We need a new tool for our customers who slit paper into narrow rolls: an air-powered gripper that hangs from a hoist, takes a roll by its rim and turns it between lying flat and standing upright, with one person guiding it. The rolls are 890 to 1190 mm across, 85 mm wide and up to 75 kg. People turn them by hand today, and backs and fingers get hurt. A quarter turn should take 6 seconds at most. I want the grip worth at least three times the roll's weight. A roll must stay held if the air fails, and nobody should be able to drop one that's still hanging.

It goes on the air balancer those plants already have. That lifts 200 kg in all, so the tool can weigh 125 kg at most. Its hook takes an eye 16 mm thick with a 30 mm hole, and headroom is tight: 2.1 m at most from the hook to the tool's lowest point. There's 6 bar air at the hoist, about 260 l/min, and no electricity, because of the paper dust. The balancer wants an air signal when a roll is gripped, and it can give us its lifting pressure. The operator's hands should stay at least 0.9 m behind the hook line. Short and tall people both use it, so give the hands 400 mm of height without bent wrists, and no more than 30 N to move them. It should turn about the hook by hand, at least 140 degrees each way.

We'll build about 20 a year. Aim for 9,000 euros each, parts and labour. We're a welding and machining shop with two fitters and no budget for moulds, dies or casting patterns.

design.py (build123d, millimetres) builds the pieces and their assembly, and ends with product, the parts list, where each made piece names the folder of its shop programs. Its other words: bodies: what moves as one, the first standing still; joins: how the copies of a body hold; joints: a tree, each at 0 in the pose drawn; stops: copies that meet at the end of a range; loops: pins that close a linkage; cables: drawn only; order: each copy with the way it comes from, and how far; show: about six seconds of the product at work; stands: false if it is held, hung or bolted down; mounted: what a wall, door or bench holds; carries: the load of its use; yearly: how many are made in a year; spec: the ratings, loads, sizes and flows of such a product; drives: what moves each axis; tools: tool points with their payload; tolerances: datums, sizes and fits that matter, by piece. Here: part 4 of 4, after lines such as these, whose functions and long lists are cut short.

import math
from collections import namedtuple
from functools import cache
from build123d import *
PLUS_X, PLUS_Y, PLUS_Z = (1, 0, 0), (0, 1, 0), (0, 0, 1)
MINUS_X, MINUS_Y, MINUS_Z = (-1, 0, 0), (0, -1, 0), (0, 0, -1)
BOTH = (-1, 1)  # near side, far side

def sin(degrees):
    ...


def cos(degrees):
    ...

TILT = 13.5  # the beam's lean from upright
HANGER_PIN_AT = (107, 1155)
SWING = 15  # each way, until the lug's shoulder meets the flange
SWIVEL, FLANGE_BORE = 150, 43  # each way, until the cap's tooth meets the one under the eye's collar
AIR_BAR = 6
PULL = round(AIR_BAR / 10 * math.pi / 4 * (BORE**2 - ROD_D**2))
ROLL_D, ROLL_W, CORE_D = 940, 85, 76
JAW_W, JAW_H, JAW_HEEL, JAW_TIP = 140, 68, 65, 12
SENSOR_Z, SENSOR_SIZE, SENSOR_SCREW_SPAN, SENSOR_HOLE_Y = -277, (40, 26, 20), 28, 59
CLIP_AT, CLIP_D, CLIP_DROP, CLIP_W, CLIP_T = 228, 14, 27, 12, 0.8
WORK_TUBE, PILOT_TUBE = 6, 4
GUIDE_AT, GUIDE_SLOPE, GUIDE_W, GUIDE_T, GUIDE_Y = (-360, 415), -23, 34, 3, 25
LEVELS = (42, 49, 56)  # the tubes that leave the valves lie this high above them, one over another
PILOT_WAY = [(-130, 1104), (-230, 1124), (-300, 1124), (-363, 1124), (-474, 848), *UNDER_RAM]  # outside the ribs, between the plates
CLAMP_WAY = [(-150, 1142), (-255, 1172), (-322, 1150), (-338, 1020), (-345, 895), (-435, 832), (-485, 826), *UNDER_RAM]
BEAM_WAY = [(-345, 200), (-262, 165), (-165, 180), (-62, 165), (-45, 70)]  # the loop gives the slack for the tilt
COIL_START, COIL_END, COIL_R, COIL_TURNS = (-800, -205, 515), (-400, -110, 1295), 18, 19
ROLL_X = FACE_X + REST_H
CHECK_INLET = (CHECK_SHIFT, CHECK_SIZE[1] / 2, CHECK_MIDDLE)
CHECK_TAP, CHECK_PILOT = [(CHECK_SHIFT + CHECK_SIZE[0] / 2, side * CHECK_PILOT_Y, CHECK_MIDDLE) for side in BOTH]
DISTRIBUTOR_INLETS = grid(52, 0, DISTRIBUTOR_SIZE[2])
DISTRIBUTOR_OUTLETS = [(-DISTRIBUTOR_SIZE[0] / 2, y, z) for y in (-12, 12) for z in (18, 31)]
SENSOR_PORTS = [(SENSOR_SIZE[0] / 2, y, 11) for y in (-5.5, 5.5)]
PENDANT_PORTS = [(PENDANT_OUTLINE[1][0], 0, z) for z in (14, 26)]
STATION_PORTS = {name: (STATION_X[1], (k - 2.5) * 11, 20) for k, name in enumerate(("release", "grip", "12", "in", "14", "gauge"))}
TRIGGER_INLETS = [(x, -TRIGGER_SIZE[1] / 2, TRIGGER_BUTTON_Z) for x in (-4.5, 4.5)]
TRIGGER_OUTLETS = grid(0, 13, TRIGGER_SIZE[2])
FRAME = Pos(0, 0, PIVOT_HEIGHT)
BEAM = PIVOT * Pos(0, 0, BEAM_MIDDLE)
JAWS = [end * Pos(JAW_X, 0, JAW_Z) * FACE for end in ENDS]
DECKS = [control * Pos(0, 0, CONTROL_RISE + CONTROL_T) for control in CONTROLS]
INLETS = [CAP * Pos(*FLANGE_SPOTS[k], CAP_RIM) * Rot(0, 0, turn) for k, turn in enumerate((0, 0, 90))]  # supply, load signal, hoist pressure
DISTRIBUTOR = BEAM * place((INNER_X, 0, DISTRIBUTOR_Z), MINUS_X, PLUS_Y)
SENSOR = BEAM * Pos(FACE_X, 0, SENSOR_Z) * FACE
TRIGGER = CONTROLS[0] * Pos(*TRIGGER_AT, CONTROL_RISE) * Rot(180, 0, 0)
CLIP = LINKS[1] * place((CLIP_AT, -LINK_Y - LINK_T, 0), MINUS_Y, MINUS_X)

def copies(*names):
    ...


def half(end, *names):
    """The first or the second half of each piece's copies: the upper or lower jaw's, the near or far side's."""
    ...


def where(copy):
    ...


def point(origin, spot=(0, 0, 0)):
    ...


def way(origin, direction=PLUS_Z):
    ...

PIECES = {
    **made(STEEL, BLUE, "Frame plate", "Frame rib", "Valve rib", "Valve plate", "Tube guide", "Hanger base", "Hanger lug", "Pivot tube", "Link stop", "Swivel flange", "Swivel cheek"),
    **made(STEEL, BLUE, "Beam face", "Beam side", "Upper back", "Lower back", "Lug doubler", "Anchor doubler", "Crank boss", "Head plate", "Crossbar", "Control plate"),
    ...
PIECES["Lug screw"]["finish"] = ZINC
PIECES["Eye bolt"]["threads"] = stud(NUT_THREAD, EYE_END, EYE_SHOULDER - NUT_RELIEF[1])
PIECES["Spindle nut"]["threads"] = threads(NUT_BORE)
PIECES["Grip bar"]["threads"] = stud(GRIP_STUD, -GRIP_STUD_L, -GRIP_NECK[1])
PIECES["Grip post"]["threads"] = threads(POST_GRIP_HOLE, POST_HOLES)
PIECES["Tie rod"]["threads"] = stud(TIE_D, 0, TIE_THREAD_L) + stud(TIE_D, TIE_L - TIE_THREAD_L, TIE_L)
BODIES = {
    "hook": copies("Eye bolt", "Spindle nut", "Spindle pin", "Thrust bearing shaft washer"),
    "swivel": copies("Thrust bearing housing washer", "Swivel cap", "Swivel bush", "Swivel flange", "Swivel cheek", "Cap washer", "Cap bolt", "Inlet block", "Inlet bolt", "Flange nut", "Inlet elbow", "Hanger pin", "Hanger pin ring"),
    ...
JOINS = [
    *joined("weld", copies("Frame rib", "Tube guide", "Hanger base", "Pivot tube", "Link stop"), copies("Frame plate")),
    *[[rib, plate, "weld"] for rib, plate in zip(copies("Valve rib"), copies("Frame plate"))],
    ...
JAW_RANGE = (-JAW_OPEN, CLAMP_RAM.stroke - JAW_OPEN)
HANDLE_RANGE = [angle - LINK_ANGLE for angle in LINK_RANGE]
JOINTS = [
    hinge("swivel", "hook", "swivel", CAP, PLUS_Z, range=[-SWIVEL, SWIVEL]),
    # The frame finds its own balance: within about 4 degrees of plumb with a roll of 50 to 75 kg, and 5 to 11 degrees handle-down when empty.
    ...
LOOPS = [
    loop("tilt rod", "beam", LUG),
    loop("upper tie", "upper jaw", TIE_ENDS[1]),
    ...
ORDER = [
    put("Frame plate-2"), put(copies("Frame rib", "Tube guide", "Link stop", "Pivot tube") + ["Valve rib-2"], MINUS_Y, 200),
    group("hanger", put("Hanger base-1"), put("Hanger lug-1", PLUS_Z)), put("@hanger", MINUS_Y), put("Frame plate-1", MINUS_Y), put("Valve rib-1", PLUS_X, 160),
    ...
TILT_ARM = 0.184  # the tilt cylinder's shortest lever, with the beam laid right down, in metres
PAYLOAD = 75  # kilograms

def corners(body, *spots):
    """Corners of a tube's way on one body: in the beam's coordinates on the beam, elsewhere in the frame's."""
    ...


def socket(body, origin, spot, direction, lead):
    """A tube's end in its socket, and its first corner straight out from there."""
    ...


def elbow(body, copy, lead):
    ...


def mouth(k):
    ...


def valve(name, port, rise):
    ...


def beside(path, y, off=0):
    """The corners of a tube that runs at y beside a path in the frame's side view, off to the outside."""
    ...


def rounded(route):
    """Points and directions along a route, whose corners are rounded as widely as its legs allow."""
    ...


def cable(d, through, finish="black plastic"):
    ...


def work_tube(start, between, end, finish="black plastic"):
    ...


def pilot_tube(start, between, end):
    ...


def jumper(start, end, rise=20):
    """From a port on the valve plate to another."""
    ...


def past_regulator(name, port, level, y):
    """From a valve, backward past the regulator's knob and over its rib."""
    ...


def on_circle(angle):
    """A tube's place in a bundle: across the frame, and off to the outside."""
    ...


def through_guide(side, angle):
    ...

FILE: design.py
def into_beam(y):
    """Through the lowest window's bay, and over the pivot."""
    return beside(BEAM_WAY, y) + corners("beam", (42, y, -135))


def down_to_beam(y, angle):
    """Over the frame's top, round the tilt cylinder, and through the far grommet."""
    return beside(CLAMP_WAY, y) + through_guide(1, angle) + corners("frame", (-402, y, 285)) + into_beam(y)


def along_link(angle):
    """Under the lower link and through its clip; the bundle twists on the way."""
    (y0, off0), (y1, off1), (y, off) = [on_circle(angle - twist) for twist in (75, 100, 120)]
    clip = [("lower link", (CLIP * Pos(x, -CLIP_DROP + off, CLIP_T - CLIP_D / 2 - y)).position) for x in (45, -45)]
    return corners("lower link", (-510, y0 - 34, 208 + off0), (-575, y1 - 44, 218 + off1)) + clip


def down_to_head(angle):
    """Round the frame's back, through the near grommet, and round the lower link's axle."""
    (y, off), (y1, off1), (y2, off2) = [on_circle(angle - twist) for twist in (0, 20, 45)]
    return beside(PILOT_WAY, y - GUIDE_Y, off) + through_guide(-1, angle) + corners("frame", (-410 - off1, y1 - GUIDE_Y, 280), (-416 - off2, y2 - GUIDE_Y, 198 + off2)) + along_link(angle)


def station_end(port):
    """From under the head up to one of the button station's ports."""
    spot = STATION_PORTS[port]
    return [("head", (DECKS[1] * Pos(spot[0] + 38, spot[1], -55)).position)], socket("head", DECKS[1], spot, PLUS_X, 38)


def station_tube(start, angle, port):
    (y, off), (between, end), k = on_circle(angle - 120), station_end(port), list(STATION_PORTS).index(port)
    return pilot_tube(start, down_to_head(angle) + corners("head", (-810 + 7 * k, y - 44, 254 + off), (-830 + 7 * k, 60, 260 + off)) + between, end)


def trigger_loop(k):
    """The loop under the head, and its end in one of the trigger valve's outlets."""
    y = 9 * k
    return corners("head", (-795, -85 - y, 216), (-865, -150 - y, 180), (-925, -195 - y, 203), (-951, -215 - y, 258)), socket("head", TRIGGER, TRIGGER_OUTLETS[k], PLUS_Z, 16)


def cross_tube(k, port):
    between, end = station_end(port)
    return pilot_tube(socket("head", TRIGGER, TRIGGER_INLETS[k], MINUS_Y, 40), corners("head", (-876, -150, 282 + 12 * k), (-828 - 8 * k, -70, 250 + 8 * k), (-826 - 8 * k, 60, 252 + 8 * k)) + between, end)


def check_inlet(body, copy, lead=24):
    return socket(body, where(copy), CHECK_INLET, PLUS_Y, lead)


def cross_pilots(body, rear, front):
    """Along a barrel: each port's line opens the other port's check."""
    ends = [(socket(body, where(a), CHECK_TAP, PLUS_X, 30), socket(body, where(b), CHECK_PILOT, PLUS_X, 30)) for a, b in ((rear, front), (front, rear))]
    return [pilot_tube(start, [(body, (start[0][1] + end[0][1]) / 2 + Vector(way(where(rear))) * 8)], end) for start, end in ends]


def clamp_tube(outlet, lead, between, check):
    return work_tube(socket("beam", DISTRIBUTOR, DISTRIBUTOR_OUTLETS[outlet], MINUS_X, lead), corners("beam", *between), check_inlet("beam", f"Clamp check valve-{check}"))


def to_sensor(k):
    """Past the lower anchor and through the face's grommet."""
    x, y, z = 120 - 8 * k, SENSOR_HOLE_Y + 2, SENSOR_Z + SENSOR_PORTS[1 - k][1]
    return corners("beam", (66, 60 + 6 * k, -135), (x, y, -150 - 8 * k), (x, y, z)), socket("beam", SENSOR, SENSOR_PORTS[1 - k], PLUS_X, y - SENSOR_SIZE[0] / 2)


def to_swivel(name, y):
    """From a valve's hoist port, out from under the hanger and up."""
    return valve(name, "hoist", LEVELS[2]) + corners("frame", (-12, y, 1101), (-56, y, 1144))


def to_hoist(x, y):
    """Up beside the hook to the hoist's rope, so that half a turn only winds the tube loosely round it."""
    return corners("hook", (HANGER_PIN_AT[0] + x, y, 1500))


def coiled_tube(k, finish):
    """One of the twin tubes from the pendant up to the hoist."""
    start, end = [(FRAME * Pos(spot)).position for spot in (COIL_START, COIL_END)]
    axis = Plane(start, x_dir=(end - start).cross(Vector(MINUS_X)), z_dir=end - start).location
    pitch = (end - start).length / COIL_TURNS
    helix = [("head", (axis * Pos(COIL_R * cos(a), COIL_R * sin(a), pitch * a / 360 + WORK_TUBE * k)).position, Vector(way(axis, (-sin(a), cos(a), pitch / (2 * math.pi * COIL_R))))) for a in range(0, 360 * COIL_TURNS, 45)]
    _, first, heading = helix[0]
    tail = socket("head", DECKS[0], PENDANT_PORTS[k], PLUS_X, 30) + corners("head", (-866 - 4 * k, -212, 476 + 5 * k)) + [("head", first - heading.normalized() * 24), ("head", first)]
    return cable(WORK_TUBE, rounded(tail)[:-2] + helix, finish)


# The tool runs on air alone: it has no electrics and no board. All tubes are polyurethane, in push-in fittings.
# Supply: shop air, 6 bar, 260 l/min, down the hoist to the front inlet block, on to the filter-regulator with its non-return valve, and to the manifold, whose lockable knob shuts off and vents the tool.
# Holding: a pilot-operated check valve is screwed into each of the six cylinder ports, and is opened by the other port's line. A centred valve, a burst tube or a lost supply leaves the air shut in the cylinders;
#   a fitter lets it out by the bleed buttons. Through the crank, one clamp cylinder alone still holds nearly twice the rated roll.
# Tilt: manifold to the tilt valve; A to the rear port (lay down), B to the front port (stand up). The throttles in the ports set the speed.
# Clamp: manifold to the clamp valve and on to the distributor in the beam; A to both front ports (grip), B to both rear ports (open). The valve's exhaust throttles set the speed.
#   While the jaws move, the exhaust's back pressure holds all four checks open, so it is the valve's closed centre that stops them. On a gripped roll B is vented, and the front checks are shut.
# Stop: both valves are spring-centred, so beam and jaws move only while a button is held. The stop vents the tilt buttons and the grip button: the valves centre, and the air is shut in all three cylinders.
#   A roll that is already gripped stays gripped. Release is fed ahead of the stop, so that a caught hand can be freed.
# Grip: grip button, roll sensor, shuttle, pilot 14 of the clamp valve. The jaws close only on a roll that lies on the rests.
# Load signal: the same line goes on through the grip pressure valve, which opens once A stands 5.3 bar over B, and sets the load valve. That valve stays set whatever the roll sensor does next.
#   Its air keeps the clamp valve on A through the shuttle, which makes up leaks, and goes by the rear inlet block to the hoist. Without it the hoist's up lever gives no more than the empty tool's weight;
#   its loss does not vent the hoist. The gauge on the station shows line A.
# Release needs both hands and a roll that is set down: guarded button, the trigger valve's outer button, set-down valve, then pilot 12 of the clamp valve and the load valve's reset.
#   The hoist's pressure comes by the far inlet block and shuts the set-down valve while more than the empty tool and 15 kg hang on the hook.
# Hoist: the pendant's twin coiled tube goes up to the air balancer, which is not part of the tool, and which stands still when the levers are let go.
CABLES = [
    work_tube(to_hoist(6, -16), corners("swivel", (120, -66, 1310), (124, -68, 1240), (165, -66, 1196), (208, -48, 1199)), elbow("swivel", "Inlet elbow-1", 40)),
    work_tube(elbow("swivel", "Inlet elbow-2", 24), corners("swivel", (80, -76, 1238), (25, -66, 1218)), elbow("frame", "Regulator elbow-1", 75)),
    work_tube(elbow("frame", "Regulator elbow-2", 24), [], valve("Air manifold", "in", 57)),
    jumper(("Air manifold", "tilt"), ("Tilt valve", "P"), 24),
    jumper(("Air manifold", "clamp"), ("Clamp valve", "P"), 24),
    jumper(("Air manifold", "load"), ("Load valve", "P"), 44),
    station_tube(past_regulator("Air manifold", "station", 0, -45), 240, "in"),
    # tilt
    station_tube(past_regulator("Tilt valve", "14", 1, -45), 180, "14"),
    station_tube(past_regulator("Tilt valve", "12", 1, -25), 300, "12"),
    work_tube(past_regulator("Tilt valve", "A", 0, 20), beside([(-112, 1087), (-118, 1000), (-218, 762)], 20), check_inlet("tilt barrel", "Tilt check valve-1")),
    work_tube(past_regulator("Tilt valve", "B", 0, 27), beside([(-112, 1087), (-118, 1000), (-218, 762)], 27) + corners("tilt barrel", (-140, -10, 580)), check_inlet("tilt barrel", "Tilt check valve-2")),
    *cross_pilots("tilt barrel", *copies("Tilt check valve")),
    # clamp
    work_tube(past_regulator("Clamp valve", "A", 1, 20), down_to_beam(20, 180), socket("beam", DISTRIBUTOR, DISTRIBUTOR_INLETS[0], PLUS_Z, 60)),
    work_tube(past_regulator("Clamp valve", "B", 1, 27), down_to_beam(27, 60), socket("beam", DISTRIBUTOR, DISTRIBUTOR_INLETS[1], PLUS_Z, 60)),
    clamp_tube(1, 24, [(118, -60, 30), (50, -60, 110)], 1),
    clamp_tube(0, 24, [], 2),
    clamp_tube(3, 24, [], 3),
    clamp_tube(2, 46, [(131, -82, -240), (50, -82, -320)], 4),
    *cross_pilots("beam", *half(0, "Clamp check valve")), *cross_pilots("beam", *half(1, "Clamp check valve")),
    # grip and load signal
    cross_tube(0, "grip"),
    pilot_tube(to_sensor(1)[1], to_sensor(1)[0][::-1] + into_beam(39)[::-1] + corners("frame", (-392, 30, 216), (-445, -14, 190)) + along_link(0) + trigger_loop(1)[0], trigger_loop(1)[1]),
    pilot_tube(past_regulator("Shuttle valve", "in", 2, 29), down_to_beam(34, 300) + to_sensor(0)[0], to_sensor(0)[1]),
    jumper(("Shuttle valve", "out"), ("Clamp valve", "14")),
    jumper(("Shuttle valve", "through"), ("Grip pressure valve", "in")),
    jumper(("Clamp valve", "A tap"), ("Grip pressure valve", "A")),
    jumper(("Clamp valve", "B tap"), ("Grip pressure valve", "B")),
    jumper(("Grip pressure valve", "out"), ("Load valve", "set")),
    jumper(("Load valve", "hold"), ("Shuttle valve", "hold")),
    station_tube(past_regulator("Grip pressure valve", "gauge", 2, -45), 120, "gauge"),
    work_tube(to_swivel("Load valve", -15), [], elbow("swivel", "Inlet elbow-3", 32)),
    work_tube(elbow("swivel", "Inlet elbow-4", 90), [], to_hoist(-12, -12), "light grey plastic"),
    # release
    cross_tube(1, "release"),
    pilot_tube(past_regulator("Set-down valve", "in", 2, -25), down_to_head(60) + trigger_loop(0)[0], trigger_loop(0)[1]),
    jumper(("Set-down valve", "out"), ("Clamp valve", "12")),
    jumper(("Set-down valve", "reset"), ("Load valve", "reset")),
    work_tube(to_swivel("Set-down valve", -5), [], elbow("swivel", "Inlet elbow-5", 90)),
    work_tube(elbow("swivel", "Inlet elbow-6", 90), [], to_hoist(12, 12), "light grey plastic"),
    coiled_tube(0, "black plastic"), coiled_tube(1, "#1f6fc0 plastic"),
]

product = {
    "name": "Pneumatic roll handling gripper",
    "yearly": 20,
    "pieces": PIECES,
    "bodies": BODIES,
    "joins": JOINS,
    "joints": JOINTS,
    "loops": LOOPS,
    "stops": [
        {"joint": "handle", "at": HANDLE_RANGE[0], "between": ["Upper link-1", "Link stop-1"]},
        {"joint": "handle", "at": HANDLE_RANGE[1], "between": ["Upper link-1", "Link stop-2"]},
        *[{"joint": "swivel", "at": side * SWIVEL, "between": ["Eye bolt-1", "Swivel cap-1"]} for side in BOTH],
        *[{"joint": "swing", "at": side * SWING, "between": ["Hanger lug-1", "Swivel flange-1"]} for side in BOTH],
    ],
    # The forces are those of 6 bar, before about a tenth of seal friction. Each "brake" is the pair of check valves that shuts the air in its cylinder
    "drives": [
        {"joint": "tilt", "by": ["Tilt cylinder barrel-1", "Tilt cylinder rod-1"], "rated": round(PULL * TILT_ARM), "peak": round(PULL * TILT_ARM), "speed": 20, "brake": True},
        # The crank and its ties make the two jaws one axis. Each jaw presses with this force: the lower one's like cylinder, on the same valve, is not listed
        {"joint": "clamp", "by": ["Clamp cylinder barrel-1", "Clamp cylinder rod-1"], "rated": PULL, "peak": PULL, "speed": 60, "brake": True},
    ],
    "tools": [{"on": "Beam face-1", "at": point(BEAM, (ROLL_X + ROLL_W / 2, 0, 0)), "payload_kg": PAYLOAD}],
    "cables": CABLES,
    "order": ORDER,
    "tolerances": {"together": [["Eye bolt", "Spindle nut"]]},
    "show": [
        {"move": {"tilt": 4 - TILT, "swivel": 25, "swing": -4}, "seconds": 1},
        {"move": {"tilt": 92.5 - TILT, "handle": HANDLE_RANGE[1] - 4, "swivel": 0, "swing": -2.5}, "seconds": 2},
        {"move": {"clamp": JAW_RANGE[1], "tilt": 96 - TILT, "swing": -6}, "seconds": 0.7},
        {"move": {"roll": 120, "swing": -6}, "seconds": 0.5},
        {"move": {"roll": 0, "swing": -6}, "seconds": 0.5},
        {"move": {"clamp": 0, "swing": -6}, "seconds": 0.7},
        {"move": {"tilt": 0, "handle": 0, "swing": -2}, "seconds": 1.5},
    ],
    "stands": False,
    "mounted": ["Eye bolt-1"],
    "carries": [{"on": ["Jaw-2"], "newtons": round(9.81 * PAYLOAD)}],
    "spec": {
        "grams": 116000,
        "loads": [{"on": f"Jaw-{k + 1}", "newtons": PULL, "way": way(jaw, PLUS_Y), "at": point(jaw, (0, 0, JAW_H / 2))} for k, jaw in enumerate(JAWS)],
        "flows": [{"of": "air", "bar": AIR_BAR, "in": mouth(2 * k + 1), "out": mouth(2 * k + 2), "bore": 4} for k in range(len(INLETS))],
    },
}
